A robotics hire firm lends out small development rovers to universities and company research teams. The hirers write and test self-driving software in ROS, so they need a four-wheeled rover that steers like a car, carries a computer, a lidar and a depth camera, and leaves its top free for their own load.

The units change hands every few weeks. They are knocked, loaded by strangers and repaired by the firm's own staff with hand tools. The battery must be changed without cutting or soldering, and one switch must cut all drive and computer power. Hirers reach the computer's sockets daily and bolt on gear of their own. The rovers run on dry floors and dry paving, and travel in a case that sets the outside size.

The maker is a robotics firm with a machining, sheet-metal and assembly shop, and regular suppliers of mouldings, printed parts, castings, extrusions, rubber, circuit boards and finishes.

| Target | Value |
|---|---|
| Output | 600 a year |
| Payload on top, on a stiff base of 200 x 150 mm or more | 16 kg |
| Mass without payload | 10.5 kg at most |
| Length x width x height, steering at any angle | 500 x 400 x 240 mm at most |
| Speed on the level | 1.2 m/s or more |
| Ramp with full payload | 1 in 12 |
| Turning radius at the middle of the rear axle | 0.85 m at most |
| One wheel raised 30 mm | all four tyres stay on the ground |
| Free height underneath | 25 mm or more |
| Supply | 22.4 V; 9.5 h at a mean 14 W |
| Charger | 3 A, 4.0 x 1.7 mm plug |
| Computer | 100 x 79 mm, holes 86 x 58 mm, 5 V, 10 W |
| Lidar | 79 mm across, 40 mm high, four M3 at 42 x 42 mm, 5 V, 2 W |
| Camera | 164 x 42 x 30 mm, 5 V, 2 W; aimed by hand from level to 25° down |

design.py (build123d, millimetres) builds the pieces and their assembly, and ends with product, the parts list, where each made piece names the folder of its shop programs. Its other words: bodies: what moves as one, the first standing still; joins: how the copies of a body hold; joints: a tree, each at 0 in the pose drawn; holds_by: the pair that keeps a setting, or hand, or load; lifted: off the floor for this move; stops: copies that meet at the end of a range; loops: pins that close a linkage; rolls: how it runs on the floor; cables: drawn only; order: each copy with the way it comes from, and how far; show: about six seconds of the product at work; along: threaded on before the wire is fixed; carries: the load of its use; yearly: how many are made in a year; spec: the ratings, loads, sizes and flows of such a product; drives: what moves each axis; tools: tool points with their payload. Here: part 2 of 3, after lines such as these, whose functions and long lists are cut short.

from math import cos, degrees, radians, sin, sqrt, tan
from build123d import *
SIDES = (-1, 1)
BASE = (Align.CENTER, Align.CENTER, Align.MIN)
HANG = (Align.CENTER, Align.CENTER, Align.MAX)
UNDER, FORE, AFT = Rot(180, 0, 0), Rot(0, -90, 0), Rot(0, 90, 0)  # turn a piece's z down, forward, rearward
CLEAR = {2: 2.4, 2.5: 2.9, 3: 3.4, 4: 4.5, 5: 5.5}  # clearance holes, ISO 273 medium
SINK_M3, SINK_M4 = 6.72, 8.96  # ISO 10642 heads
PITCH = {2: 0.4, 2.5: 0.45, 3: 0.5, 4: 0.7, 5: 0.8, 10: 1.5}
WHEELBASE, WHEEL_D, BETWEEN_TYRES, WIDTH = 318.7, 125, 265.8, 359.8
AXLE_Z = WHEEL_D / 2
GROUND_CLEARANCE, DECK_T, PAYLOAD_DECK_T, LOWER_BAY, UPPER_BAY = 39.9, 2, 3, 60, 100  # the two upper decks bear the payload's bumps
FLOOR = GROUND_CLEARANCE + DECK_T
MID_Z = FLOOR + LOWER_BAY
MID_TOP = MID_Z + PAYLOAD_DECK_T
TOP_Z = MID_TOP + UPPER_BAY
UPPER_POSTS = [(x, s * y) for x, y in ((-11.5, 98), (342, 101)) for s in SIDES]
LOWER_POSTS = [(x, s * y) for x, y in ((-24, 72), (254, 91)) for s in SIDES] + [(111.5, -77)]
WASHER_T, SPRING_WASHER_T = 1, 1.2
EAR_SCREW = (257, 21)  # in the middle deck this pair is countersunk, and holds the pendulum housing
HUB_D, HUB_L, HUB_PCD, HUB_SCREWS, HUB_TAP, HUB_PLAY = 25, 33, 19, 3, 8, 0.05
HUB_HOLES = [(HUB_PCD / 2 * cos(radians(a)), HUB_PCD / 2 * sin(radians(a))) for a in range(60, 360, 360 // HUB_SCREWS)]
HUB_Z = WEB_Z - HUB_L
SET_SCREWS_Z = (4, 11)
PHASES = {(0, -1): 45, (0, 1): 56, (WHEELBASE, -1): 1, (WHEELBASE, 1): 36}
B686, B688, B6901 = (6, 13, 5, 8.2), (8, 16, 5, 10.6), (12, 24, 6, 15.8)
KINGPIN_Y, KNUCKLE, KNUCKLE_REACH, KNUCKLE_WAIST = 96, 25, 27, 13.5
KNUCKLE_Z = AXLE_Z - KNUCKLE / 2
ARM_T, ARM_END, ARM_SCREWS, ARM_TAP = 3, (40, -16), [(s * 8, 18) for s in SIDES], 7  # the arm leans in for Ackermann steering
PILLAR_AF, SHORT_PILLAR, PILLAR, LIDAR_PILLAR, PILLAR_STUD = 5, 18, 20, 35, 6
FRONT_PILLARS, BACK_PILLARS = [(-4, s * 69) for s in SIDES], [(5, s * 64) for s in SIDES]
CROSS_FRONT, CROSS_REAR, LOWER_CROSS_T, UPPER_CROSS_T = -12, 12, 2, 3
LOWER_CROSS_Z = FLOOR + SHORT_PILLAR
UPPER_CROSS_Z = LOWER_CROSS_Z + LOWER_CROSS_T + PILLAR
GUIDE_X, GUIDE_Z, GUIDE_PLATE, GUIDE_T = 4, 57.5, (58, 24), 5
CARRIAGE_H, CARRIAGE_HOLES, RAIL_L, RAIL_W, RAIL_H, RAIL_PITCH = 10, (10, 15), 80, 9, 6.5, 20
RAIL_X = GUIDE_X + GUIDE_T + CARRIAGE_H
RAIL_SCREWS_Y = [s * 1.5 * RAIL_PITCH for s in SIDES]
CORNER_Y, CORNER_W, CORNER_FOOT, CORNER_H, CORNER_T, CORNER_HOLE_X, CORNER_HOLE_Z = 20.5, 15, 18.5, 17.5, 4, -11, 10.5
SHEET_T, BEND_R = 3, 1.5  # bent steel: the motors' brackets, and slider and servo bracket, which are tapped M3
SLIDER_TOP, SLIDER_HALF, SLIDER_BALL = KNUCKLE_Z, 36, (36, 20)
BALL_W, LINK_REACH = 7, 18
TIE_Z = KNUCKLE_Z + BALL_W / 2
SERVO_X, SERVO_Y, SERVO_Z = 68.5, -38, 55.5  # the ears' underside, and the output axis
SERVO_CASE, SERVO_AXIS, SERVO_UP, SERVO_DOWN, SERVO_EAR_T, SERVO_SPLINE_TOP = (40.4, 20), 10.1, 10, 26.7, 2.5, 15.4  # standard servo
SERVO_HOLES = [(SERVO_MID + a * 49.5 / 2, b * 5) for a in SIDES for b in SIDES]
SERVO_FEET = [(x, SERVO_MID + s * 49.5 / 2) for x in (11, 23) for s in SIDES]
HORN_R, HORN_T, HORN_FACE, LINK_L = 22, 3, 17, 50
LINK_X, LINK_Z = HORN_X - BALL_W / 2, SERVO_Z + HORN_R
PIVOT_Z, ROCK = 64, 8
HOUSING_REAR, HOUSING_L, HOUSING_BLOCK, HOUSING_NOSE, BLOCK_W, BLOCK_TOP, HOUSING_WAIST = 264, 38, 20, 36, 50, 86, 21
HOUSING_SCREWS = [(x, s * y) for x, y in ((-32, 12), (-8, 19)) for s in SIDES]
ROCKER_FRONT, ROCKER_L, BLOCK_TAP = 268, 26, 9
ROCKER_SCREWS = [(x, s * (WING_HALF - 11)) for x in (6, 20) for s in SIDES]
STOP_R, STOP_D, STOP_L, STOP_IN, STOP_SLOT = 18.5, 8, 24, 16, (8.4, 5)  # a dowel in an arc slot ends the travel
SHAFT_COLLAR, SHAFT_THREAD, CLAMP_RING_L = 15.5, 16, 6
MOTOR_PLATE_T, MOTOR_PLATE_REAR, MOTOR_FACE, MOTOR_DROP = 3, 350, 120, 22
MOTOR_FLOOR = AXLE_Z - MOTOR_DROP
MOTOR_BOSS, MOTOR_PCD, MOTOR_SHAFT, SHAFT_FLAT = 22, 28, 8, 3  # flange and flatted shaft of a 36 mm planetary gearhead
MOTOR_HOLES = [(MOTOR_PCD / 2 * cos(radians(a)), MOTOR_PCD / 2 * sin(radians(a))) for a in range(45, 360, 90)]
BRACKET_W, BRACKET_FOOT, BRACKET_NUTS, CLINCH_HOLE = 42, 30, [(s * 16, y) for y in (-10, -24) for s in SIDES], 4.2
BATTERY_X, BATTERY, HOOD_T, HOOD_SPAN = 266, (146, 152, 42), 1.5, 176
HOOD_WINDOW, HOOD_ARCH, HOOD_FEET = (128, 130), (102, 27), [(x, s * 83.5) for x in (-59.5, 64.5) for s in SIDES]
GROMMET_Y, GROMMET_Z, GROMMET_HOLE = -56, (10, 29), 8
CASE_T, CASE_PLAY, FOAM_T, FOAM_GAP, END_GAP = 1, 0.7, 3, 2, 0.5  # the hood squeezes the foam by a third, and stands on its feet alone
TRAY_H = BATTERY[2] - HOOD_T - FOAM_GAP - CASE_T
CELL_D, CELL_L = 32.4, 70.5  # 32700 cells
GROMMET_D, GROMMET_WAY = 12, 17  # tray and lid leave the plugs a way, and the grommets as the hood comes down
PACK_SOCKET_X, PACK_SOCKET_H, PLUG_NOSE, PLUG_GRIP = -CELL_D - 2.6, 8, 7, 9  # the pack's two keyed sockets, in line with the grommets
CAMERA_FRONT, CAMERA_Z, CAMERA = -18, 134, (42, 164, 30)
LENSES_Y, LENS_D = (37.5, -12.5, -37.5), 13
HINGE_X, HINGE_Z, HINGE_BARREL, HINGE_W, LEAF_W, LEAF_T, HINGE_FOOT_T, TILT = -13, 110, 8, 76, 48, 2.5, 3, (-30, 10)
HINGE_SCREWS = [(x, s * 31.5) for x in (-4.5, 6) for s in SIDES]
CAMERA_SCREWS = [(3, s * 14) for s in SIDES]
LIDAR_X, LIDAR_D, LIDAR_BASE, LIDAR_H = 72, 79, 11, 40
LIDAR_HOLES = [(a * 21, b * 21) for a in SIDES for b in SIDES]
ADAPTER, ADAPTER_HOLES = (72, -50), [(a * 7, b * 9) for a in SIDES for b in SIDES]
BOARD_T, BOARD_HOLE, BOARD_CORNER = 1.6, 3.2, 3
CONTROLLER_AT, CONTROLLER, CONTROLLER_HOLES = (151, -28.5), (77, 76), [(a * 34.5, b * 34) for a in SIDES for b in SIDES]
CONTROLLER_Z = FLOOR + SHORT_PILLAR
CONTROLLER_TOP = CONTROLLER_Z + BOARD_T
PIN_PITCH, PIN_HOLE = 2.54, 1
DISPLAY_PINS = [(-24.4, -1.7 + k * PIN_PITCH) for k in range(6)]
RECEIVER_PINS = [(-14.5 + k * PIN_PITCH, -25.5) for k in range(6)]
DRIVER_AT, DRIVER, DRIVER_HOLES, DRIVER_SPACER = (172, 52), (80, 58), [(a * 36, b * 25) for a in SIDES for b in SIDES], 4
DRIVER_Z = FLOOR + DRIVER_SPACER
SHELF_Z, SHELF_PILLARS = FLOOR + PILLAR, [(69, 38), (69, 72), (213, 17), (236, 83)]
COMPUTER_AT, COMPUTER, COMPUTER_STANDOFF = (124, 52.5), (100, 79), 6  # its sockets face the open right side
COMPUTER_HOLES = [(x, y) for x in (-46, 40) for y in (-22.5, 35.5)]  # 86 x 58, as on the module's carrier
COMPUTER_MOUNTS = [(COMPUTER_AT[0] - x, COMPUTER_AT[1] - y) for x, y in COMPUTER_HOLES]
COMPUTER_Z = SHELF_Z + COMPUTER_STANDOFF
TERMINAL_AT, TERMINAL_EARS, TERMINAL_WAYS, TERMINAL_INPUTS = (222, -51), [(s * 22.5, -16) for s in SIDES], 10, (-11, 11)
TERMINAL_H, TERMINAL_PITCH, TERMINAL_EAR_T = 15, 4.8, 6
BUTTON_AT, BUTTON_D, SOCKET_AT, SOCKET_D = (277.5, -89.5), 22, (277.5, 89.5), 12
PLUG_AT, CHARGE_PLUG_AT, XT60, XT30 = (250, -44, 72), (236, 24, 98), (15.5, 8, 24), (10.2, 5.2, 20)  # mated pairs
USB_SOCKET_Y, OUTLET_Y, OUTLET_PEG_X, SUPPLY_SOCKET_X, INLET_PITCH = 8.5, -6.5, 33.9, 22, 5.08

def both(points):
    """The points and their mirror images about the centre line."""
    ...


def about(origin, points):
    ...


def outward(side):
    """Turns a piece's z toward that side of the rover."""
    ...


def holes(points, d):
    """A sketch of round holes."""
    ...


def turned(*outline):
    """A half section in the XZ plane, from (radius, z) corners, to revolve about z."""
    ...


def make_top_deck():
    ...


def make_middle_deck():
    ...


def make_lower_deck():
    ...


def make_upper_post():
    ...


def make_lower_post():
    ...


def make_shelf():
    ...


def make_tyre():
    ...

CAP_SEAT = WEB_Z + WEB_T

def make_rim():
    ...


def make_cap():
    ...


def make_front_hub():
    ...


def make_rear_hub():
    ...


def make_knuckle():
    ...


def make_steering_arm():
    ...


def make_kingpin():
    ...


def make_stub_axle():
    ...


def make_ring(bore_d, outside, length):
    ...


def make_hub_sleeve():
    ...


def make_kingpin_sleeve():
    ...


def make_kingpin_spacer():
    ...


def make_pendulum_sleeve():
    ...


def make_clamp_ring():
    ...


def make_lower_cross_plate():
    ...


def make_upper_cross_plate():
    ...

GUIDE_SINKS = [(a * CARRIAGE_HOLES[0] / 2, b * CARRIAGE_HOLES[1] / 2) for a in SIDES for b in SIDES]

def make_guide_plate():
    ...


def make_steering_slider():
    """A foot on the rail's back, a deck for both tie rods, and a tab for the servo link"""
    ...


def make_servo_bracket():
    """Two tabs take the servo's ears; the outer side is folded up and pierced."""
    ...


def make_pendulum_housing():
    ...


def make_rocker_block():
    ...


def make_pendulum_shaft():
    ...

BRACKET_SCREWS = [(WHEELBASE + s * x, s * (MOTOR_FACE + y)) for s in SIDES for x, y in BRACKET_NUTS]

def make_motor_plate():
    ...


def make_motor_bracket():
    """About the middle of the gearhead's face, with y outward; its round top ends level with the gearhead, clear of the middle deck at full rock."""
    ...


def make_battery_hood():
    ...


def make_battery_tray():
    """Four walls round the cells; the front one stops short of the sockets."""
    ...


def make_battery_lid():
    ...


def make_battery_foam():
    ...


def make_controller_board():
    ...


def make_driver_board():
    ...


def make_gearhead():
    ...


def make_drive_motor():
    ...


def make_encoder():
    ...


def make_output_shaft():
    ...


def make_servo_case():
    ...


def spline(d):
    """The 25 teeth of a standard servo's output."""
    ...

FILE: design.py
def make_servo_output():
    with BuildPart() as output:
        with Locations((0, 0, SERVO_UP - 2.4)):
            Cylinder(5.9 / 2, 4.2, align=BASE)
        extrude(Plane.XY.offset(SERVO_SPLINE_TOP) * spline(5.9), amount=-3.6)
        with Locations((0, 0, SERVO_SPLINE_TOP)):
            Hole(3 / 2, 6)
    return output.part


def make_servo_horn():
    with BuildPart() as horn:
        with BuildSketch(Plane.XY.offset(HORN_FACE)):
            SlotCenterPoint((0, -HORN_R / 2), (0, 0), 7)
            Circle(6)
            add(holes([(0, 0)], CLEAR[3]) + holes([(0, -HORN_R), (0, 5 - HORN_R)], 3), mode=Mode.SUBTRACT)
        extrude(amount=-HORN_T)
        with Locations((0, 0, SERVO_UP + 2.2)):
            Cylinder(4.5, HORN_FACE - HORN_T - SERVO_UP - 2.2, align=BASE)
        extrude(Plane.XY.offset(SERVO_SPLINE_TOP) * spline(5.94), amount=-4, mode=Mode.SUBTRACT)
    return horn.part


def rail_section(play):
    w, neck, h = RAIL_W / 2 + play, 3.7 + play, RAIL_H + play
    half = [(w, -play), (w, 2.9), (neck, 3.8), (neck, 4.4), (w, 5.2), (w, h)]
    with BuildSketch(Plane.YZ) as section:
        Polygon(*half, *[(-y, z) for y, z in half[::-1]], align=None)
    return section.sketch


def make_guide_rail():
    with BuildPart() as rail:
        extrude(rail_section(0), amount=RAIL_L / 2, both=True)
        with Locations((0, 0, RAIL_H)), GridLocations(RAIL_PITCH, 1, 4, 1):
            CounterBoreHole(3.5 / 2, 6 / 2, 3.5)
    return rail.part


def make_guide_carriage():
    with BuildPart() as carriage:
        with Locations((0, 0, CARRIAGE_H)):
            Box(19, 20, CARRIAGE_H - 2, align=HANG)
            with Locations(*GUIDE_SINKS):
                Hole(3 / 2, 3.6)
        with Locations(*[(s * 12, 0, 2) for s in SIDES]):
            Box(5, 19.4, CARRIAGE_H - 2.4, align=BASE)  # end caps
        extrude(rail_section(0.05), amount=RAIL_L / 2, both=True, mode=Mode.SUBTRACT)
    return carriage.part


def make_corner_bracket():
    t = CORNER_T
    with BuildPart() as bracket:
        with BuildSketch() as foot:
            Rectangle(CORNER_FOOT, CORNER_W, align=(Align.MAX, Align.CENTER))
            fillet(foot.vertices().group_by(Axis.X)[0], 2.5)
        extrude(amount=t)
        fillet(bracket.edges().group_by(Axis.Z)[-1].filter_by(lambda e: e.center().X < -1), 1)
        with BuildSketch(Plane.YZ) as upright:
            Rectangle(CORNER_W, CORNER_H, align=(Align.CENTER, Align.MIN))
            fillet(upright.vertices().group_by(Axis.Y)[-1], 6)
        extrude(amount=-t)
        with BuildSketch(*[Plane.XZ.offset(s * (CORNER_W / 2 - 1.8)) for s in SIDES]):  # gussets
            Polygon((-t - 7, t), (-t, t), (-t, t + 7), align=None)
        extrude(amount=0.7, both=True)
        with Locations((CORNER_HOLE_X, 0, t), Pos(-t, 0, CORNER_HOLE_Z) * FORE):
            CounterSinkHole(CLEAR[4] / 2, SINK_M4 / 2, t, 90)
    return bracket.part


def make_ball_link():
    with BuildPart() as link:
        Cylinder(5, 4.5)
        fillet(link.edges().filter_by(GeomType.CIRCLE), 0.8)
        with Locations(AFT):
            revolve(AFT * turned((0, 3), (2, 3), (3, 8), (3, LINK_REACH), (1.5, LINK_REACH), (1.5, 8), (0, 8)), Axis.X)
        Sphere(3.5 + 0.03, mode=Mode.SUBTRACT)
    return link.part


def make_link_ball():
    with BuildPart() as ball:
        Sphere(3.5)
        Cylinder(2.3, BALL_W)
        Hole(3.1 / 2)
    return ball.part


def make_camera():
    depth, length, high = CAMERA
    with BuildPart() as camera:
        with BuildSketch(Plane.YZ):
            SlotOverall(length, high)
        extrude(amount=depth)
        fillet(camera.edges().group_by(Axis.X)[0] + camera.edges().group_by(Axis.X)[-1], 1.5)
        with BuildSketch(Plane.YZ):  # the seam round the front panel
            SlotOverall(length - 7, high - 7)
            SlotOverall(length - 8.4, high - 8.4, mode=Mode.SUBTRACT)
        extrude(amount=0.6, mode=Mode.SUBTRACT)
        extrude(Plane.YZ * holes([(y, 0) for y in LENSES_Y], LENS_D), amount=2.5, mode=Mode.SUBTRACT)
        extrude(Plane.YZ * (holes([(24, s * 4.7) for s in SIDES], 3) + holes([(s * 61, 0) for s in SIDES], 1.8)), amount=1.5, mode=Mode.SUBTRACT)
        with Locations(*[(x - CAMERA_FRONT, y, -high / 2) for x, y in CAMERA_SCREWS]):
            Cylinder(3 / 2, 6, align=BASE, mode=Mode.SUBTRACT)
        with Locations(Pos(depth, 0, -8) * AFT):
            Cylinder(3, 4, align=BASE)  # the lead's sleeve
    return camera.part


def make_camera_lens():
    with BuildPart() as lens:
        Cylinder(LENS_D / 2, 1.7, align=BASE)
        with Locations((0, 0, 1.7)):
            Cone(3.2, 2.4, 0.5, align=BASE)
    return lens.part


def make_hinge_base():
    foot = (HINGE_W - LEAF_W) / 2 - 0.3
    with BuildPart() as base:
        with Locations(outward(1)):
            Cylinder(2, HINGE_W)
        with Locations(*[Pos(0, s * (HINGE_W - foot) / 2, 0) * outward(1) for s in SIDES]):
            Cylinder(HINGE_BARREL / 2, foot)
        with BuildSketch(Plane.XY.offset(MID_TOP - HINGE_Z)):
            with Locations(*[(10, s * (HINGE_W - foot) / 2) for s in SIDES]):
                RectangleRounded(27, foot - 0.6, 2)
            add(holes(about((-HINGE_X, 0), HINGE_SCREWS), 3), mode=Mode.SUBTRACT)
        extrude(amount=HINGE_FOOT_T)
    return base.part


def make_hinge_leaf():
    seat = CAMERA_Z - CAMERA[2] / 2 - HINGE_Z
    with BuildPart() as leaf:
        with BuildSketch(Plane.XZ):
            Circle(HINGE_BARREL / 2)
            Rectangle(HINGE_BARREL, seat, align=(Align.CENTER, Align.MIN))
            with Locations((0, seat)):
                Rectangle(23, LEAF_T, align=(Align.MIN, Align.MAX))
            Circle(2.03, mode=Mode.SUBTRACT)
        extrude(amount=LEAF_W / 2, both=True)
        with Locations(*about((-HINGE_X, 0), CAMERA_SCREWS)):
            Hole(CLEAR[3] / 2)
    return leaf.part


def make_lidar_base():
    with BuildPart() as base:
        Cylinder(LIDAR_D / 2, LIDAR_BASE, align=BASE)
        fillet(base.edges().group_by(Axis.Z)[0], 1)
        with Locations(Pos(LIDAR_D / 2 - 1, 0, LIDAR_BASE / 2) * AFT):
            Cylinder(4, 8, align=BASE)  # cable gland
        extrude(holes(LIDAR_HOLES, 3), amount=7, mode=Mode.SUBTRACT)
    return base.part


def make_lidar_window():
    high = LIDAR_H - LIDAR_BASE
    with BuildPart() as window:
        Cone(LIDAR_D / 2 - 0.3, LIDAR_D / 2 - 1, high, align=BASE)
        fillet(window.edges().group_by(Axis.Z)[-1], 3)
        with Locations((0, 0, high)), PolarLocations(29, 3, -75):
            Hole(3, 1)
    return window.part


def make_lidar_adapter():
    with BuildPart() as adapter:
        with Locations((0, 0, -6)):
            Box(20, 26, BOARD_T, align=HANG)
        with Locations(*ADAPTER_HOLES):
            Cylinder(2, 6, align=HANG)
            Hole(2 / 2, 5)
        with Locations((0, 10, -6 - BOARD_T), (0, -10, -6 - BOARD_T)):
            Box(9, 6, 3.5, align=HANG)  # USB and lidar sockets
    return adapter.part


COMPUTER_PORTS = [(-41, 9, 11), (-24, 17, 7), (-5, 14.5, 16), (13, 14.5, 16), (31, 16, 13.5)]  # power, video, two USB pairs, network: x, width, height


def make_computer_carrier():
    with BuildPart() as carrier:
        with BuildSketch():
            RectangleRounded(*COMPUTER, BOARD_CORNER)
            add(holes(COMPUTER_HOLES, 2.75), mode=Mode.SUBTRACT)
        extrude(amount=BOARD_T)
        with Locations((-3, -11, BOARD_T)):
            Box(72, 6, 7, align=BASE)  # the module's socket
        with Locations((46.5, 7, BOARD_T)):
            Box(5, 51, 8.5, align=BASE)  # 40-way header
    return carrier.part


USB_SHELL, USB_Z, PLUG_IN, PLUG_OUT, PLUG_TAIL, JACK_D = (12, 4.5), (4.5, 12), 9, 8, 14, 5.5  # USB Standard-A; 5.5 x 2.1 jack
INLET_PLUG, INLET_WIRE_Z = (9, 9, 11.1), 3.5


def make_computer_ports():
    mouth = Plane.XZ.offset(COMPUTER[1] / 2)
    with BuildPart() as ports:
        for x, width, high in COMPUTER_PORTS:
            with Locations((x, -COMPUTER[1] / 2, BOARD_T)):
                Box(width, 13, high, align=(Align.CENTER, Align.MIN, Align.MIN))
        with Locations((-4, 12 - COMPUTER[1] / 2, BOARD_T)):
            Box(80, 2, 0.5, align=BASE)
        with BuildSketch(mouth):
            jack, video, usb_a, usb_b, network = COMPUTER_PORTS
            with Locations((jack[0], BOARD_T + jack[2] / 2)):
                Circle(JACK_D / 2)
            with Locations(*[(x, BOARD_T + z) for x in (usb_a[0], usb_b[0]) for z in USB_Z]):
                Rectangle(*USB_SHELL)
            for x, width, high in (video, network):
                with Locations((x, BOARD_T + high / 2)):
                    Rectangle(width - 3, high - 3)
        extrude(amount=-PLUG_IN - 0.5, mode=Mode.SUBTRACT)
    return ports.part


def usb_plug(turn):
    """An angled plug, whose lead leaves that many degrees round from its flat side."""
    with BuildPart() as plug:
        with BuildSketch():
            RectangleRounded(15, 7, 2)
        extrude(amount=PLUG_OUT + 4)
        fillet(plug.edges().group_by(Axis.Z)[-1], 1)
        with Locations(Pos(0, 0, PLUG_OUT) * Rot(0, 0, turn) * outward(-1)):
            Cone(2.9, 2.3, PLUG_TAIL, align=BASE)
        Box(USB_SHELL[0], USB_SHELL[1] + 0.04, PLUG_IN, align=HANG)  # the socket's springs grip it
    return plug.part


def make_usb_plug():
    return usb_plug(180)


def make_usb_side_plug():
    return usb_plug(90)


def make_supply_plug():
    with BuildPart() as plug:
        revolve(turned((0, -PLUG_IN), (JACK_D / 2, -PLUG_IN), (JACK_D / 2, 0), (4, 0), (4, PLUG_OUT + 4), (0, PLUG_OUT + 4)), Axis.Z)
        fillet(plug.edges().group_by(Axis.Z)[-1], 1)
        with Locations(Pos(0, 0, PLUG_OUT) * AFT):
            Cone(2.9, 2.3, PLUG_TAIL, align=BASE)
    return plug.part


def make_inlet_plug():
    """What stands out of the controller's header: a screw terminal plug of the low MC 1,5 series."""
    width, depth, high = INLET_PLUG
    with BuildPart() as plug:
        with Locations((0, 0, -0.5)):
            Box(width, depth, high, align=(Align.CENTER, Align.MAX, Align.MIN))
        chamfer(plug.edges().filter_by(Axis.X).group_by(Axis.Z)[-1], 1)
        with Locations(*[Pos(s * INLET_PITCH / 2, -depth, INLET_WIRE_Z) * outward(-1) for s in SIDES], *[Pos(s * INLET_PITCH / 2, -depth / 2, high - 0.5) for s in SIDES]):
            Hole(1.3, 4)  # the leads' entries, and the wells of their screws
    return plug.part


def make_computer_module():
    with BuildPart() as module:
        with Locations((-3, 14.5, BOARD_T + 4)):
            Box(69.6, 45, 3, align=BASE)
            Box(59, 40, 7, align=BASE)
            with GridLocations(4.8, 1, 13, 1):
                Box(1.4, 40, 19, align=BASE)  # the heat sink's fins
    return module.part


def header(pins, high):
    """A module's pin header, standing on the controller."""
    (x0, y0), (x1, y1) = pins[0], pins[-1]
    with BuildPart() as strip:
        with Locations(((x0 + x1) / 2, (y0 + y1) / 2)):
            Box(abs(x1 - x0) + PIN_PITCH, abs(y1 - y0) + PIN_PITCH, high, align=BASE)
        with Locations(*pins):
            Cylinder(0.45, 3, align=HANG)
    return strip.part


def make_display():
    x, y = DISPLAY_PINS[0][0] + 12, (DISPLAY_PINS[0][1] + DISPLAY_PINS[-1][1]) / 2
    with BuildPart() as display:
        add(header(DISPLAY_PINS, 11))
        with Locations((x, y, 11)):
            Box(27, 27, 1.2, align=BASE)
            Box(19, 26, 2.8, align=BASE)
    return display.part


RECEIVER_X, RECEIVER_Z, RECEIVER = 9, 19.5, (42, 23, 10.5)


def make_receiver_adapter():
    y = RECEIVER_PINS[0][1]
    with BuildPart() as adapter:
        add(header(RECEIVER_PINS, 14))
        with Locations((RECEIVER_X - 3, y, 13.5)):
            Box(48, BOARD_T, 25, align=BASE)
    return adapter.part


def make_receiver_socket():
    with BuildPart() as socket:
        with Locations((RECEIVER_X - 3, RECEIVER_PINS[0][1] - BOARD_T / 2 - 3.5, 31)):
            Box(17, 7, 6)
            with Locations((0, -1, 0)):
                Box(15.4, 5, 4.2, mode=Mode.SUBTRACT)
    return socket.part


def make_gamepad_receiver():
    length, depth, high = RECEIVER
    back = Plane.XZ.offset(BOARD_T / 2 - RECEIVER_PINS[0][1])
    with BuildPart() as receiver:
        with BuildSketch(back), Locations((RECEIVER_X, RECEIVER_Z)):
            RectangleRounded(length, high, 3.5)
        extrude(amount=depth)
        with BuildSketch(back.offset(depth)), Locations((RECEIVER_X, RECEIVER_Z)):
            RectangleRounded(length - 2, high - 2, 2.5)
            with GridLocations(12.4, 1, 3, 1):
                RectangleRounded(11.4, 4.4, 1, mode=Mode.SUBTRACT)
                with GridLocations(3.8, 1, 3, 1):
                    Circle(0.8)
        extrude(amount=-4, mode=Mode.SUBTRACT)
    return receiver.part


TERMINAL_OUTPUTS = [(k - (TERMINAL_WAYS - 1) / 2) * TERMINAL_PITCH for k in range(TERMINAL_WAYS)]
TERMINAL_DEPTH, TERMINAL_NOSE, TERMINAL_WIRE_Z = 22, 18, 5.5
LEVERS = [[Pos(x, 3, TERMINAL_H) for x in TERMINAL_OUTPUTS if x * feed > 0] + [Pos(feed, -16, TERMINAL_H) * Rot(0, 0, 180)] for feed in TERMINAL_INPUTS]


def make_terminal_block():
    with BuildPart() as block:
        Box(TERMINAL_WAYS * TERMINAL_PITCH + 2, TERMINAL_DEPTH, TERMINAL_H, align=BASE)
        nose = -TERMINAL_DEPTH / 2 - TERMINAL_NOSE
        with BuildSketch(*[Plane.YZ.offset(x) for x in TERMINAL_INPUTS]):
            Polygon((nose, 0), (0, 0), (0, TERMINAL_H), (nose + 8, TERMINAL_H), (nose + 4, 10), (nose, 10), align=None)
        extrude(amount=5.5, both=True)
        with BuildSketch(), Locations(*TERMINAL_EARS):
            with Locations((0, 3)):
                SlotOverall(14, 8, rotation=90)
            Circle(CLEAR[3] / 2, mode=Mode.SUBTRACT)
        extrude(amount=TERMINAL_EAR_T)
        with Locations(*[Pos(x, TERMINAL_DEPTH / 2, TERMINAL_WIRE_Z) * outward(1) for x in TERMINAL_OUTPUTS], *[Pos(x, nose, TERMINAL_WIRE_Z) * outward(1) for x in TERMINAL_INPUTS]):
            Hole(1.8, 6)
        with Locations(*LEVERS[0], *LEVERS[1]):
            add(make_terminal_lever(), mode=Mode.SUBTRACT)
    return block.part


def make_terminal_lever():
    with BuildPart() as lever:
        with BuildSketch(Plane.YZ):
            Polygon((-7, 0), (5, 0), (7, 1.4), (7, 2.6), (4, 1.8), (-6, 1.8), align=None)
            with Locations((-4.5, -1.7)):
                Circle(2.3)  # the cam, on which it pivots in the block
        extrude(amount=1.9, both=True)
    return lever.part


BUTTON_TAIL, BUTTON_SEAL = (15, 13, 8), 0.5  # the contact block plugs on the tail


def make_button_barrel():
    with BuildPart() as barrel:
        r = BUTTON_D / 2
        revolve(turned((0, -16), (r, -16), (r, BUTTON_SEAL), (r + 1.6, BUTTON_SEAL), (r + 1.6, 1.2), (r - 0.5, 2.4), (8.1, 2.4), (8.1, -5), (0, -5)), Axis.Z)
        with Locations((0, 0, -16)):
            Box(*BUTTON_TAIL, align=HANG)
    return barrel.part


def make_button_plunger():
    with BuildPart() as plunger:
        with Locations((0, 0, 2.2)):
            Cylinder(8, 4.2, align=HANG)
        chamfer(plunger.edges().group_by(Axis.Z)[-1], 0.3)
    return plunger.part


def make_contact_block():
    with BuildPart() as block:
        with Locations((0, 0, -16)):
            Box(21, 19, 11, align=HANG)
            Box(19, 18, 27, align=HANG)
            Box(*BUTTON_TAIL, align=HANG, mode=Mode.SUBTRACT)
    return block.part


def make_charge_socket():
    with BuildPart() as socket:
        revolve(turned((0, -17), (4, -17), (4, -12), (SOCKET_D / 2, -12), (SOCKET_D / 2, 0), (7.5, 0), (7.5, 2), (2.2, 2), (2.2, -8), (0.85, -8), (0.85, 0), (0, 0)), Axis.Z)
    return socket.part


def make_socket_cap():
    with BuildPart() as cap:
        with BuildSketch(Plane.XY.offset(2)):
            Circle(7.5)
            SlotCenterPoint((-5, 0), (0, 0), 6)
        extrude(amount=2.5)
        fillet(cap.edges().group_by(Axis.Z)[-1], 0.8)
        add(Pos(0, 0, -2) * make_ring(2, 4.4, 4))
    return cap.part


def keyed(size, wall=0.0):
    """The section of an XT plug, or of its nose inside a socket's wall."""
    width, high = size[0] - 2 * wall, size[1] - 2 * wall
    with BuildSketch(Plane.YZ) as section:
        Rectangle(width, high)
        chamfer(section.vertices().group_by(Axis.X)[-1], 0.3 * high)
    return section.sketch


def make_plug_pair(size):
    with BuildPart() as plug:
        extrude(keyed(size), amount=size[2] / 2, both=True)
    return plug.part


def make_pack_plug(size):
    with BuildPart() as plug:
        extrude(keyed(size), amount=-PLUG_GRIP)
        extrude(keyed(size, 0.68), amount=PLUG_NOSE)  # its contacts' springs grip
    return plug.part


def make_battery_pack():
    """Seven cells in two rows between their holders; the eighth place is the protection board's."""
    spots = [((k - 1.5) * (CELL_D + 1), s * (CELL_L + 1) / 2) for k in range(4) for s in SIDES][1:]
    with BuildPart() as pack:
        with Locations(*[Pos(x, y, CELL_D / 2 + 0.5) * outward(1) for x, y in spots]):
            Cylinder(CELL_D / 2, CELL_L)
        with Locations(*[(x, y + s * (CELL_L / 2 - 2)) for x, y in spots for s in SIDES]):
            Box(CELL_D + 1, 5, CELL_D + 1, align=BASE)
    return pack.part


def make_protection_board():
    """Its switching transistors, and an XT60 and an XT30 socket for load and charger."""
    with BuildPart() as board:
        with Locations((PACK_SOCKET_X, -(CELL_L + 1) / 2, CELL_D / 2 + 1)):
            Box(BOARD_T, CELL_L, CELL_D, align=(Align.MIN, Align.CENTER, Align.CENTER))
            with Locations((0, 12, 0)), GridLocations(1, 11, 1, 4):
                Box(4, 10, 15, align=(Align.MAX, Align.CENTER, Align.CENTER))
        for size, z in zip((XT60, XT30), GROMMET_Z):
            mouth = Pos(PACK_SOCKET_X - PACK_SOCKET_H, GROMMET_Y, z - CASE_T)
            extrude(mouth * keyed(size), amount=PACK_SOCKET_H)
            extrude(mouth * keyed(size, 0.7), amount=PLUG_NOSE + 0.5, mode=Mode.SUBTRACT)
    return board.part


def make_grommet():
    with BuildPart() as grommet:
        with BuildSketch(Plane.XZ) as section:
            r, waist = GROMMET_D / 2, GROMMET_HOLE / 2
            Polygon((2.9, -HOOD_T - 1.8), (r, -HOOD_T - 1.8), (r, -HOOD_T), (waist, -HOOD_T), (waist, 0), (r, 0), (r, 1.8), (2.9, 1.8), align=None)
            fillet(section.vertices().group_by(Axis.Y)[0] + section.vertices().group_by(Axis.Y)[-1], 0.7)
        revolve(axis=Axis.Z)
    return grommet.part

# ================================================================ Standard parts

HEADS = {"ISO4762": {3: (5.5, 3, 2.5), 4: (7, 4, 3), 5: (8.5, 5, 4)}, "ISO7380": {3: (5.7, 1.65, 2)},  # across, high, key
         "ISO7045": {2: (4, 1.6, 0), 2.5: (5, 2.1, 0), 3: (5.6, 2.4, 0)}, "ISO10642": {3: (SINK_M3, 0, 2), 4: (SINK_M4, 0, 2.5)}, "ISO4026": {4: (4, 0, 2)}}


def make_screw(standard, d, length):
    across, high, key = HEADS[standard][d]
    r, head = d / 2, across / 2
    crown = {"ISO4762": [(r, 0), (head, 0), (head, 0.9 * high), (head - 0.1 * high, high)],
             "ISO7380": [(r, 0), (head, 0), (head, 0.15 * high), (0.8 * head, 0.65 * high), (0.45 * head, high)],
             "ISO7045": [(r, 0), (head, 0), (head, 0.45 * high), (0.85 * head, 0.8 * high), (0.55 * head, high)],
             "ISO10642": [(r, r - head), (head, 0)], "ISO4026": [(r, 0)]}[standard]
    with BuildPart() as screw:
        revolve(turned((0, -length), (0.76 * r, -length), (r, 0.24 * r - length), *crown, (0, high)), Axis.Z)
        with BuildSketch(Plane.XY.offset(high)):
            if key:
                RegularPolygon(key / 2, 6, major_radius=False)
            else:
                Rectangle(d, d / 4)
                Rectangle(d / 4, d)
        extrude(amount=-0.45 * d, mode=Mode.SUBTRACT)
    return screw.part


def make_nut(d, flats, high, collar=0.0):
    """A hexagon nut; with a collar, a nylon-insert locknut."""
    with BuildPart() as nut:
        with BuildSketch():
            RegularPolygon(flats / 2, 6, major_radius=False, rotation=30)
        extrude(amount=high)
        edge = 0.05 * flats
        revolve(turned((0, 0), (flats / 2, 0), (0.6 * flats, edge * 1.2), (0.6 * flats, high - edge * 1.2), (flats / 2, high), (0, high)), Axis.Z, mode=Mode.INTERSECT)
        if collar:
            revolve(turned((0, high), (0.47 * flats, high), (0.47 * flats, high + 0.6 * collar), (0.4 * flats, high + collar), (0, high + collar)), Axis.Z)
        Hole(d / 2)
    return nut.part


def make_spring_washer():
    with BuildPart() as washer:
        add(make_ring(5.1, 9.2, SPRING_WASHER_T))
        Box(5, 0.5, 3, align=(Align.MIN, Align.CENTER, Align.CENTER), mode=Mode.SUBTRACT)
    return washer.part


def make_pillar(length, stud=0):
    with BuildPart() as pillar:
        with BuildSketch():
            RegularPolygon(PILLAR_AF / 2, 6, major_radius=False)
        extrude(amount=length)
        with Locations((0, 0, length)):
            Hole(3 / 2, 8 if stud else length)
        if stud:
            Cylinder(3 / 2, stud, align=HANG)
    return pillar.part


def make_clinch_nut():
    with BuildPart() as nut:
        revolve(turned((1.5, -0.9), (CLINCH_HOLE / 2, -0.9), (CLINCH_HOLE / 2, 0), (3.15, 0), (3.15, 1.5), (1.5, 1.5)), Axis.Z)
    return nut.part


def make_pin(d, length):
    with BuildPart() as pin:
        Cylinder(d / 2, length, align=BASE)
        chamfer(pin.edges().filter_by(GeomType.CIRCLE), d / 10)
    return pin.part


def make_rod(length):
    with BuildPart() as rod:
        Cylinder(3 / 2, length, align=HANG)
        chamfer(rod.edges().filter_by(GeomType.CIRCLE), 0.35)
    return rod.part


def make_inner_ring(size):
    return make_ring(size[0], size[3], size[2])


def make_outer_ring(size):
    with BuildPart() as ring:
        add(make_ring(size[3] + 0.2, size[1], size[2]))
        with Locations(Pos(0, 0, size[2]), UNDER):
            Cylinder(size[1] / 2 - 0.13 * (size[1] - size[0]), 0.3, align=HANG, mode=Mode.SUBTRACT)  # the shields lie below the faces
    return ring.part


# ================================================================ Places

def wheel_at(x, side):
    return Pos(x, side * BETWEEN_TYRES / 2, AXLE_Z) * outward(side) * Rot(0, 0, PHASES[x, side])


def at(points, z, turn=Location()):
    return [Pos(x, y, z) * turn for x, y in points]


def rod_ends(a, b, normal):
    """The places of a rod's two ball links, each with its shank toward the other."""
    return [Plane(origin=p, x_dir=Vector(q) - Vector(p), z_dir=normal).location for p, q in ((a, b), (b, a))]


ROD_BALLS = [((SLIDER_BALL[0], s * SLIDER_BALL[1], TIE_Z), (ARM_END[0], s * (KINGPIN_Y + ARM_END[1]), TIE_Z)) for s in SIDES]
LINK_BALLS = ((LINK_X, SERVO_Y, LINK_Z), (LINK_X, SERVO_Y + LINK_L, LINK_Z))
PORT_Y, PORT_Z = COMPUTER_AT[1] + COMPUTER[1] / 2, COMPUTER_Z + BOARD_T
JACK = (COMPUTER_AT[0] - COMPUTER_PORTS[0][0], PORT_Y, PORT_Z + COMPUTER_PORTS[0][2] / 2)
USB_PORTS = [(COMPUTER_AT[0] - COMPUTER_PORTS[pair][0], PORT_Y, PORT_Z + USB_Z[level]) for pair, level in ((3, 0), (2, 0), (2, 1))]  # camera, lidar, controller
INLET = (CONTROLLER_AT[0] + SUPPLY_SOCKET_X, CONTROLLER_AT[1] - CONTROLLER[1] / 2 - 0.1, CONTROLLER_TOP)
PACK_SOCKETS = [(BATTERY_X + PACK_SOCKET_X - PACK_SOCKET_H, GROMMET_Y, MID_TOP + z) for z in GROMMET_Z]
TIE_L, TIE_STUD, LINK_STUD = (Vector(ROD_BALLS[0][0]) - Vector(ROD_BALLS[0][1])).length, 40, 30

if __name__ == "__main__":
    wheels = [wheel_at(x, s) for x in (0, WHEELBASE) for s in SIDES]
    hubs = [place * Pos(0, 0, HUB_Z) for place in wheels]
    knuckles = [Pos(0, s * KINGPIN_Y, AXLE_Z) * Rot(0, 0, 90 - 90 * s) for s in SIDES]
    kingpins = both([(0, KINGPIN_Y)])
    motors = [Pos(WHEELBASE, s * MOTOR_FACE, AXLE_Z) * outward(s) for s in SIDES]
    wheel_bearings = [place * Pos(0, 0, z) for place in hubs[:2] for z in (0, HUB_L - B686[2])]
    kingpin_bearings = [Pos(x, y, z) for x, y in kingpins for z in (KNUCKLE_Z, KNUCKLE_Z + KNUCKLE - B688[2])]
    pendulum_bearings = [Pos(HOUSING_REAR - x, 0, PIVOT_Z) * FORE for x in (0, HOUSING_L - B6901[2])]
    pendulum_end = Pos(HOUSING_REAR - HOUSING_L, 0, PIVOT_Z) * FORE
    post_ends = at(LOWER_POSTS, GROUND_CLEARANCE, UNDER) + at(UPPER_POSTS, MID_Z, UNDER) + at(LOWER_POSTS, MID_TOP) + at(UPPER_POSTS, TOP_Z + PAYLOAD_DECK_T)
    guide = Plane(origin=(GUIDE_X, 0, GUIDE_Z), x_dir=(0, -1, 0), z_dir=(-1, 0, 0)).location
    rail = guide * Pos(0, 0, GUIDE_X - RAIL_X)
    corners = at(both([(GUIDE_X, CORNER_Y)]), FLOOR)
    servo = Plane(origin=(SERVO_X, SERVO_Y, SERVO_Z), x_dir=(0, 1, 0), z_dir=(-1, 0, 0)).location
    links = [place for a, b in ROD_BALLS for place in rod_ends(a, b, (0, 0, 1))] + rod_ends(*LINK_BALLS, (-1, 0, 0))
    battery = Pos(BATTERY_X, 0, MID_TOP)
    camera, hinge = Pos(CAMERA_FRONT, 0, CAMERA_Z), Pos(HINGE_X, 0, HINGE_Z)
    lidar, lidar_pillars = Pos(LIDAR_X, 0, MID_TOP + LIDAR_PILLAR), about((LIDAR_X, 0), LIDAR_HOLES)
    controller, controller_pillars = Pos(*CONTROLLER_AT, CONTROLLER_TOP), about(CONTROLLER_AT, CONTROLLER_HOLES)
    driver_mounts = about(DRIVER_AT, DRIVER_HOLES)
    computer, terminals = Pos(*COMPUTER_AT, COMPUTER_Z) * Rot(0, 0, 180), Pos(*TERMINAL_AT, FLOOR)
    levers = [[terminals * spot for spot in pole] for pole in LEVERS]
    button, socket = Pos(*BUTTON_AT, MID_TOP), Pos(*SOCKET_AT, MID_TOP)
    pillar_screws = (at(FRONT_PILLARS + BACK_PILLARS + controller_pillars + SHELF_PILLARS, GROUND_CLEARANCE, UNDER) + at(BACK_PILLARS, LOWER_CROSS_Z + LOWER_CROSS_T)
                     + at(FRONT_PILLARS, UPPER_CROSS_Z + UPPER_CROSS_T) + at(controller_pillars, CONTROLLER_TOP) + at(SHELF_PILLARS, SHELF_Z + DECK_T) + at(lidar_pillars, MID_Z, UNDER))

    def place(piece, places):
        return [spot * piece for spot in places]

    def raised(places, z):
        return [spot * Pos(0, 0, z) for spot in places]

    assembly = Compound(children=[
        Pos(0, 0, GROUND_CLEARANCE) * make_lower_deck(),  # Lower deck-1
        Pos(0, 0, MID_Z) * make_middle_deck(),  # Middle deck-1
        Pos(0, 0, TOP_Z) * make_top_deck(),  # Top deck-1
        *place(make_lower_post(), at(LOWER_POSTS, FLOOR)),  # Lower post
        *place(make_upper_post(), at(UPPER_POSTS, MID_TOP)),  # Upper post
        *place(make_ring(5.3, 10, WASHER_T), post_ends),  # Post washer
        *place(make_spring_washer(), raised(post_ends, WASHER_T)),  # Spring washer
        *place(make_screw("ISO4762", 5, 16), raised(post_ends, WASHER_T + SPRING_WASHER_T)),  # Post screw
        *place(make_rim(), wheels),  # Rim
        *place(make_tyre(), wheels),  # Tyre
        *place(make_cap(), raised(wheels, CAP_SEAT)),  # Wheel cap
        *place(make_screw("ISO4762", 3, 10), [wheel * spot for wheel in raised(wheels, CAP_SEAT) for spot in at(HUB_HOLES, 0)]),  # Rim screw
        *place(make_front_hub(), hubs[:2]),  # Front hub
        *place(make_rear_hub(), hubs[2:]),  # Rear hub
        *place(make_screw("ISO4026", 4, 8), [hub * Pos(SHAFT_FLAT + 8, 0, z) * AFT for hub in hubs[2:] for z in SET_SCREWS_Z]),  # Hub set screw
        *place(make_inner_ring(B686), wheel_bearings),  # Wheel bearing inner
        *place(make_outer_ring(B686), wheel_bearings),  # Wheel bearing outer
        *place(make_hub_sleeve(), raised(hubs[:2], B686[2])),  # Hub sleeve
        *place(make_nut(5, 8, 4.7, 1.5), raised(hubs[:2], HUB_L)),  # Axle nut
        *place(make_knuckle(), knuckles),  # Knuckle
        *place(make_stub_axle(), [spot * Pos(0, KNUCKLE_REACH, 0) * outward(1) for spot in knuckles]),  # Stub axle
        *place(make_steering_arm(), [Pos(0, s * KINGPIN_Y, KNUCKLE_Z - ARM_T / 2) * Rot(90 - 90 * s, 0, 0) for s in SIDES]),  # Steering arm
        *place(make_screw("ISO7380", 3, 8), [spot * screw for spot in knuckles for screw in at(ARM_SCREWS, -KNUCKLE / 2 - ARM_T, UNDER)]),  # Arm screw
        *place(make_kingpin(), at(kingpins, FLOOR)),  # Kingpin
        *place(make_inner_ring(B688), kingpin_bearings),  # Kingpin bearing inner
        *place(make_outer_ring(B688), kingpin_bearings),  # Kingpin bearing outer
        *place(make_kingpin_sleeve(), at(kingpins, KNUCKLE_Z + B688[2])),  # Kingpin sleeve
        *place(make_kingpin_spacer(), at(kingpins, KNUCKLE_Z + KNUCKLE)),  # Kingpin spacer
        *place(make_screw("ISO4762", 5, 10), at(kingpins, GROUND_CLEARANCE, UNDER) + at(kingpins, UPPER_CROSS_Z + UPPER_CROSS_T)),  # Kingpin screw
        Pos(0, 0, LOWER_CROSS_Z) * make_lower_cross_plate(),  # Lower cross plate-1
        Pos(0, 0, UPPER_CROSS_Z) * make_upper_cross_plate(),  # Upper cross plate-1
        *place(make_pillar(SHORT_PILLAR), at(FRONT_PILLARS + BACK_PILLARS + controller_pillars, FLOOR)),  # Short pillar
        *place(make_pillar(PILLAR, PILLAR_STUD), at(FRONT_PILLARS, LOWER_CROSS_Z + LOWER_CROSS_T)),  # Axle pillar
        *place(make_pillar(PILLAR), at(SHELF_PILLARS, FLOOR)),  # Shelf pillar
        *place(make_pillar(LIDAR_PILLAR, PILLAR_STUD), at(lidar_pillars, MID_TOP + LIDAR_PILLAR, UNDER)),  # Lidar pillar
        *place(make_screw("ISO7045", 3, 8), pillar_screws),  # Pillar screw
        guide * make_guide_plate(),  # Guide plate-1
        rail * make_guide_carriage(),  # Guide carriage-1
        rail * make_guide_rail(),  # Guide rail-1
        *place(make_screw("ISO10642", 3, 8), [guide * spot for spot in at(GUIDE_SINKS, 0)]),  # Carriage screw
        *place(make_corner_bracket(), corners),  # Corner bracket
        *place(make_screw("ISO10642", 4, 8), [spot * Pos(-CORNER_T, 0, CORNER_HOLE_Z) * FORE for spot in corners]),  # Guide plate screw
        *place(make_screw("ISO10642", 4, 12), [spot * Pos(CORNER_HOLE_X, 0, CORNER_T) for spot in corners]),  # Corner screw
        *place(make_nut(4, 7, 3.2, 1.8), [spot * Pos(CORNER_HOLE_X, 0, -DECK_T) * UNDER for spot in corners] + at(about((BATTERY_X, 0), HOOD_FEET), MID_Z, UNDER)),  # Locknut
        Pos(0, 0, 0) * make_steering_slider(),  # Steering slider-1
        *place(make_screw("ISO4762", 3, 6), [Pos(RAIL_X - 3, y, GUIDE_Z) * FORE for y in RAIL_SCREWS_Y]),  # Rail screw
        Pos(SERVO_X, SERVO_Y, FLOOR) * make_servo_bracket(),  # Servo bracket-1
        servo * make_servo_case(),  # Servo case-1
        servo * make_servo_output(),  # Servo output-1
        servo * make_servo_horn(),  # Servo horn-1
        *place(make_screw("ISO7380", 3, 6), [servo * spot for spot in at(SERVO_HOLES, SERVO_EAR_T) + at([(0, 0)], HORN_FACE)] + at(about((SERVO_X, SERVO_Y), SERVO_FEET), GROUND_CLEARANCE, UNDER)),  # Servo screw
        *place(make_ball_link(), links),  # Ball link
        *place(make_link_ball(), links),  # Link ball
        *place(make_nut(3, 5.5, 1.5), [spot * Pos(LINK_REACH, 0, 0) * AFT for spot in links]),  # Jam nut
        *place(make_screw("ISO4762", 3, 10), raised(links, BALL_W / 2)),  # Ball screw
        *place(make_rod(TIE_STUD), [spot * Pos((TIE_L - TIE_STUD) / 2, 0, 0) * FORE for spot in links[0:4:2]]),  # Tie rod
        links[4] * Pos((LINK_L - LINK_STUD) / 2, 0, 0) * FORE * make_rod(LINK_STUD),  # Servo rod-1
        Pos(HOUSING_REAR, 0, PIVOT_Z) * make_pendulum_housing(),  # Pendulum housing-1
        Pos(ROCKER_FRONT, 0, PIVOT_Z) * make_rocker_block(),  # Rocker block-1
        Pos(ROCKER_FRONT, 0, PIVOT_Z) * FORE * make_pendulum_shaft(),  # Pendulum shaft-1
        Pos(ROCKER_FRONT + STOP_IN, STOP_R, PIVOT_Z) * FORE * make_pin(STOP_D, STOP_L),  # Stop pin-1
        *place(make_inner_ring(B6901), pendulum_bearings),  # Pendulum bearing inner
        *place(make_outer_ring(B6901), pendulum_bearings),  # Pendulum bearing outer
        pendulum_bearings[0] * Pos(0, 0, B6901[2]) * make_pendulum_sleeve(),  # Pendulum sleeve-1
        pendulum_end * make_clamp_ring(),  # Clamp ring-1
        pendulum_end * Pos(0, 0, CLAMP_RING_L) * make_nut(10, 16, 8.4, 3),  # Pendulum nut-1
        *place(make_screw("ISO4762", 4, 10), at(about((HOUSING_REAR, 0), HOUSING_SCREWS), GROUND_CLEARANCE, UNDER) + at(about((ROCKER_FRONT, 0), ROCKER_SCREWS), MOTOR_FLOOR - MOTOR_PLATE_T, UNDER)),  # Block screw
        *place(make_screw("ISO10642", 3, 8), at(both([EAR_SCREW]), MID_TOP)),  # Ear screw
        Pos(0, 0, MOTOR_FLOOR) * make_motor_plate(),  # Motor plate-1
        *place(make_motor_bracket(), [Pos(WHEELBASE, s * MOTOR_FACE, AXLE_Z) * Rot(0, 0, 90 - 90 * s) for s in SIDES]),  # Motor bracket
        *place(make_clinch_nut(), at(BRACKET_SCREWS, MOTOR_FLOOR + SHEET_T)),  # Clinch nut
        *place(make_screw("ISO4762", 3, 12), at(BRACKET_SCREWS, MOTOR_FLOOR - MOTOR_PLATE_T, UNDER)),  # Bracket screw
        *place(make_gearhead(), motors),  # Gearhead
        *place(make_drive_motor(), motors),  # Drive motor
        *place(make_encoder(), motors),  # Encoder
        *place(make_output_shaft(), [motor * Rot(0, 0, PHASES[WHEELBASE, s]) for motor, s in zip(motors, SIDES)]),  # Output shaft
        *place(make_screw("ISO7380", 3, 8), [motor * spot for motor in motors for spot in at(MOTOR_HOLES, SHEET_T)]),  # Motor screw
        battery * make_battery_hood(),  # Battery hood-1
        battery * make_battery_tray(),  # Battery tray-1
        battery * Pos(0, 0, TRAY_H) * make_battery_lid(),  # Battery lid-1
        battery * Pos(0, 0, TRAY_H + CASE_T) * make_battery_foam(),  # Battery foam-1
        battery * Pos(0, 0, CASE_T) * make_battery_pack(),  # Battery pack-1
        battery * Pos(0, 0, CASE_T) * make_protection_board(),  # Protection board-1
        Pos(PACK_SOCKETS[0]) * make_pack_plug(XT60),  # Pack load plug-1
        Pos(PACK_SOCKETS[1]) * make_pack_plug(XT30),  # Pack charge plug-1
        *place(make_grommet(), [battery * Pos(-BATTERY[0] / 2, GROMMET_Y, z) * FORE for z in GROMMET_Z]),  # Grommet
        *place(make_screw("ISO4762", 4, 12), at(about((BATTERY_X, 0), HOOD_FEET), MID_TOP + HOOD_T)),  # Hood screw
        camera * make_camera(),  # Depth camera-1
        *place(make_camera_lens(), [camera * Pos(2.5, y, 0) * FORE for y in LENSES_Y]),  # Camera lens
        hinge * make_hinge_base(),  # Hinge base-1
        hinge * make_hinge_leaf(),  # Hinge leaf-1
        *place(make_screw("ISO7380", 3, 8), at(CAMERA_SCREWS, CAMERA_Z - CAMERA[2] / 2 - LEAF_T, UNDER) + at(HINGE_SCREWS, MID_Z, UNDER)),  # Hinge screw
        lidar * make_lidar_base(),  # Lidar base-1
        lidar * Pos(0, 0, LIDAR_BASE) * make_lidar_window(),  # Lidar window-1
        Pos(*ADAPTER, MID_Z) * make_lidar_adapter(),  # Lidar adapter-1
        *place(make_screw("ISO7045", 2, 6), at(about(ADAPTER, ADAPTER_HOLES), MID_TOP)),  # Adapter screw
        Pos(*CONTROLLER_AT, CONTROLLER_Z) * make_controller_board(),  # Controller board-1
        controller * make_display(),  # Display-1
        controller * make_receiver_adapter(),  # Receiver adapter-1
        controller * make_receiver_socket(),  # Receiver socket-1
        controller * make_gamepad_receiver(),  # Gamepad receiver-1
        Pos(INLET) * make_inlet_plug(),  # Inlet plug-1
        Pos(*DRIVER_AT, DRIVER_Z) * make_driver_board(),  # Driver board-1
        *place(make_ring(3.2, 6, DRIVER_SPACER), at(driver_mounts, FLOOR)),  # Nylon spacer
        *place(make_screw("ISO7045", 3, 14), at(driver_mounts + about(TERMINAL_AT, TERMINAL_EARS), GROUND_CLEARANCE, UNDER)),  # Deck screw
        *place(make_nut(3, 5.5, 2.4, 1.6), at(driver_mounts, DRIVER_Z + BOARD_T) + at(about(TERMINAL_AT, TERMINAL_EARS), FLOOR + TERMINAL_EAR_T)),  # Deck nut
        Pos(0, 0, SHELF_Z) * make_shelf(),  # Shelf-1
        *place(make_ring(2.5, CLINCH_HOLE, COMPUTER_STANDOFF), at(COMPUTER_MOUNTS, SHELF_Z)),  # Clinch standoff
        computer * make_computer_carrier(),  # Computer carrier-1
        computer * make_computer_ports(),  # Computer sockets-1
        computer * make_computer_module(),  # Computer module-1
        *place(make_screw("ISO7045", 2.5, 6), at(COMPUTER_MOUNTS, COMPUTER_Z + BOARD_T)),  # Computer screw
        *place(make_usb_plug(), [Pos(port) * outward(1) for port in USB_PORTS[:2]]),  # USB plug
        Pos(USB_PORTS[2]) * outward(1) * make_usb_side_plug(),  # USB side plug-1
        Pos(JACK) * outward(1) * make_supply_plug(),  # Supply plug-1
        terminals * make_terminal_block(),  # Terminal block-1
        *place(make_terminal_lever(), levers[0]),  # Minus lever
        *place(make_terminal_lever(), levers[1]),  # Plus lever
        button * make_button_barrel(),  # Power button barrel-1
        button * make_button_plunger(),  # Power button plunger-1
        button * make_ring(BUTTON_D, BUTTON_D + 3, BUTTON_SEAL + 0.1),  # Power button seal-1
        button * make_contact_block(),  # Power switch block-1
        button * Pos(0, 0, -PAYLOAD_DECK_T) * UNDER * make_nut(BUTTON_D, 25, 3.5),  # Button nut-1
        socket * make_charge_socket(),  # Charge socket-1
        socket * Rot(0, 0, 180) * make_socket_cap(),  # Socket cap-1
        socket * Pos(0, 0, -PAYLOAD_DECK_T) * UNDER * make_nut(SOCKET_D, 14, 2.5),  # Socket nut-1
        Pos(*PLUG_AT) * make_plug_pair(XT60),  # Battery plug-1
        Pos(*CHARGE_PLUG_AT) * Rot(0, 0, 90) * make_plug_pair(XT30),  # Charge plug-1
    ])


# ================================================================ Product

def c(name, *numbers):
    """Copies by number; none given means the only one."""
    return [f"{name}-{n}" for n in numbers or (1,)]


def span(name, first, last):
    return c(name, *range(first, last + 1))


def tapped(d, points, depth, way=(0, 0, -1), male=False):
    return [{"male": male, "d": d, "pitch": PITCH.get(d, 1), "from": list(p), "to": list(Vector(*p) + Vector(*way) * depth)} for p in points]


def on(points, z):
    return [(x, y, z) for x, y in points]


def made(folder, material, finish, **more):
    return {"folder": folder, "material": material, "finish": finish, **more}


def unit(name, material, finish, grams, **more):
    return {"bought": name, "material": material, "finish": finish, "grams": grams, **more}


def standard(name, finish="bright stainless steel"):
    return {"bought": name, "finish": finish}


def pillar(length, stud=0):
    threads = tapped(3, [(0, 0, length)], 8 if stud else length) + (tapped(3, [(0, 0, 0)], stud, male=True) if stud else [])
    return unit(f"brass hexagon standoff M3 x {length}{f' + {stud}' if stud else ''}, {PILLAR_AF} across flats", "brass", "brass", round(0.125 * length + 0.05 * stud, 1), threads=threads)


def put(copies, way=(0, 0, 1), travel=30):
    return {"put": copies, "from": list(way), "travel": travel}


def put_round(copies, *moves):
    """Several straight moves, from its place outward."""
    return {"put": copies, "path": [list(move) for move in moves]}


def group(name, steps, way=(0, 0, 1), travel=60):
    return [{"group": name, "steps": steps}, put(["@" + name], way, travel)]


def cable(d, finish, *corners):
    """A lead that rounds each corner at four diameters, or as its legs allow; a corner that isn't on the frame starts with its body."""
    bodies = [p[0] if isinstance(p[0], str) else "frame" for p in corners]
    spots = [Vector(*p[-3:]) for p in corners]
    legs = [b - a for a, b in zip(spots, spots[1:])]
    room = [leg.length / (1 if k in (0, len(legs) - 1) else 2) for k, leg in enumerate(legs)]
    way = [(bodies[0], spots[0], legs[0])]
    for k in range(1, len(legs)):
        tangent = min(room[k - 1], room[k], 4 * d * tan(radians(legs[k - 1].get_angle(legs[k])) / 2))
        way += [(bodies[k], spots[k] + leg.normalized() * sign * tangent, leg) for leg, sign in ((legs[k - 1], -1), (legs[k], 1))]
    way.append((bodies[-1], spots[-1], legs[-1]))
    way = [p for p, q in zip(way, way[1:]) if (p[1] - q[1]).length > 0.5] + way[-1:]
    return {"d": d, "finish": finish, "through": [[body, [round(v, 2) for v in p], [round(v, 3) for v in leg.normalized()]] for body, p, leg in way]}


UP, DOWN, FRONT, REAR, LEFT, RIGHT = (0, 0, 1), (0, 0, -1), (-1, 0, 0), (1, 0, 0), (0, -1, 0), (0, 1, 0)
NAMES = ("left", "right")
PLATE, SOLID, SHEET, BAR, SHAFT = "aluminium 6061-T6", "aluminium 6061-T6", "steel DC01", "free-cutting steel 11SMnPb30", "alloy steel 42CrMo4"
SILVER, BLACK = "anodised aluminium", "black paint"
GEARMOTOR = "planetary gear motor 36 mm, 24 V, 35 W, 27:1, 230 rpm, 1.32 N m, 500-line encoder, with suppression capacitors"
SERVO = "hobby servo standard 60 g, digital, metal gears, potentiometer, 180 deg, 2 N m"
GUIDE = "profile rail and carriage miniature 9, standard, 80 long, 1.86 kN"
BALL_LINK = "ball link M3, nylon rod end with steel ball"
PACK = "LiFePO4 battery pack 22.4 V 6 Ah, seven 32700 cells, 15 A, with protection board, thermistor and two sockets"
CAMERA_UNIT, HINGE_UNIT = "structured-light depth camera 640 x 480, USB 5 V 2 W", "friction torque hinge 76 wide, 0.5 N m"
LIDAR_UNIT, COMPUTER_UNIT = "lidar scanner 360 deg, 30 m, 5 V 2 W", "GPU computer module on carrier 100 x 79 with heat sink, 5 V 10 W"
RECEIVER_UNIT, TERMINAL_UNIT = "2.4 GHz gamepad receiver on its adapter, 3.3 V", "lever terminal block, 2 in, 10 out, 32 A"
BUTTON_UNIT, SOCKET_UNIT = "panel push button switch 22 mm, latching, flush, 20 A", "DC panel socket 4.0 x 1.7, M12, with dust cap"
HUB_THREADS = tapped(3, on(HUB_HOLES, HUB_L), HUB_TAP)


def knuckle_steps(k):
    n, out = k + 1, (0, SIDES[k], 0)
    bearing = lambda name, number: c(name + " bearing inner", number) + c(name + " bearing outer", number)
    hub = [put(c("Front hub", n)), put(bearing("Wheel", 2 * n - 1), (0, -SIDES[k], 0)), put(c("Hub sleeve", n), out, 40), put(bearing("Wheel", 2 * n), out)]
    return group(NAMES[k] + " knuckle set", [
        put(c("Knuckle", n)), put(c("Stub axle", n), out), put(bearing("Kingpin", 2 * n - 1), DOWN), put(c("Kingpin sleeve", n)), put(bearing("Kingpin", 2 * n)),
        put(c("Steering arm", n), DOWN), put(c("Arm screw", 2 * n - 1, 2 * n), DOWN), put(c("Kingpin", n), DOWN, 50), put(c("Kingpin spacer", n)),
        *group(NAMES[k] + " hub set", hub, out), put(c("Axle nut", n), out)])


def rod_steps(k, stud, way):
    along = (Vector(*[*ROD_BALLS, LINK_BALLS][k][0]) - Vector(*[*ROD_BALLS, LINK_BALLS][k][1])).normalized()
    ends = [put(copies, tuple(along * s)) for n, s in ((2 * k + 1, 1), (2 * k + 2, -1)) for copies in (c("Jam nut", n), c("Ball link", n) + c("Link ball", n))]
    return group(f"rod {k + 1}", [put(stud), *ends], way, 12 if way == FRONT else 40) + [put(c("Ball screw", 2 * k + 1, 2 * k + 2), way, 12)]


def motor_steps(k):
    n, out = k + 1, (0, SIDES[k], 0)
    return group(NAMES[k] + " drive", [
        put(c("Motor bracket", n)), put(span("Clinch nut", 4 * n - 3, 4 * n)),
        put(c("Gearhead", n) + c("Drive motor", n) + c("Encoder", n) + c("Output shaft", n), (0, -SIDES[k], 0), 55),
        put(span("Motor screw", 4 * n - 3, 4 * n), out), put(c("Rear hub", n), out),
        put(c("Hub set screw", 2 * n - 1, 2 * n), tuple((wheel_at(WHEELBASE, SIDES[k]) * Pos(1, 0, 0)).position - wheel_at(WHEELBASE, SIDES[k]).position), 15)])


def wheel_steps(n):
    out = (0, SIDES[(n - 1) % 2], 0)
    return group(f"wheel {n}", [put(c("Rim", n)), put(c("Tyre", n), (0, -out[1], 0), 50)], out) + [put(span("Rim screw", 3 * n - 2, 3 * n), out), put(c("Wheel cap", n), out)]


def post_screws(first, last, way):
    return [put(span(name, first, last), way) for name in ("Post washer", "Spring washer", "Post screw")]


def wheel_copies(n):
    return c("Rim", n) + c("Tyre", n) + c("Wheel cap", n) + span("Rim screw", 3 * n - 2, 3 * n)


def side_bodies(k):
    n, name = k + 1, NAMES[k]
    pair = (2 * n - 1, 2 * n)
    return {
        name + " tie rod": c("Tie rod", n) + c("Ball link", *pair) + c("Jam nut", *pair),
        name + " knuckle": c("Knuckle", n) + c("Stub axle", n) + c("Steering arm", n) + c("Arm screw", *pair) + c("Kingpin bearing outer", *pair)
        + c("Wheel bearing inner", *pair) + c("Hub sleeve", n) + c("Axle nut", n) + c("Link ball", 2 * n) + c("Ball screw", 2 * n),
        name + " front wheel": wheel_copies(n) + c("Front hub", n) + c("Wheel bearing outer", *pair),
        name + " rear wheel": wheel_copies(n + 2) + c("Rear hub", n) + c("Hub set screw", *pair) + c("Output shaft", n),
    }

def side_joints(k):
    s, name = SIDES[k], NAMES[k]
    return [
        {"name": name + " drive", "type": "hinge", "on": "rear axle", "moves": name + " rear wheel", "at": [WHEELBASE, s * MOTOR_FACE, AXLE_Z], "axis": [0, -1, 0]},
        {"name": name + " tie rod", "type": "hinge", "on": "slider", "moves": name + " tie rod", "at": list(ROD_BALLS[k][0]), "axis": [0, 0, 1]},
        {"name": name + " kingpin", "type": "hinge", "on": "frame", "moves": name + " knuckle", "at": [0, s * KINGPIN_Y, AXLE_Z], "axis": [0, 0, 1]},
        {"name": name + " front wheel", "type": "hinge", "on": name + " knuckle", "moves": name + " front wheel", "at": [0, s * BETWEEN_TYRES / 2, AXLE_Z], "axis": [0, -1, 0]},
    ]


RED, DARK, GREY = "red rubber", "black rubber", "grey rubber"
POLES = ((-1, DARK), (1, RED))
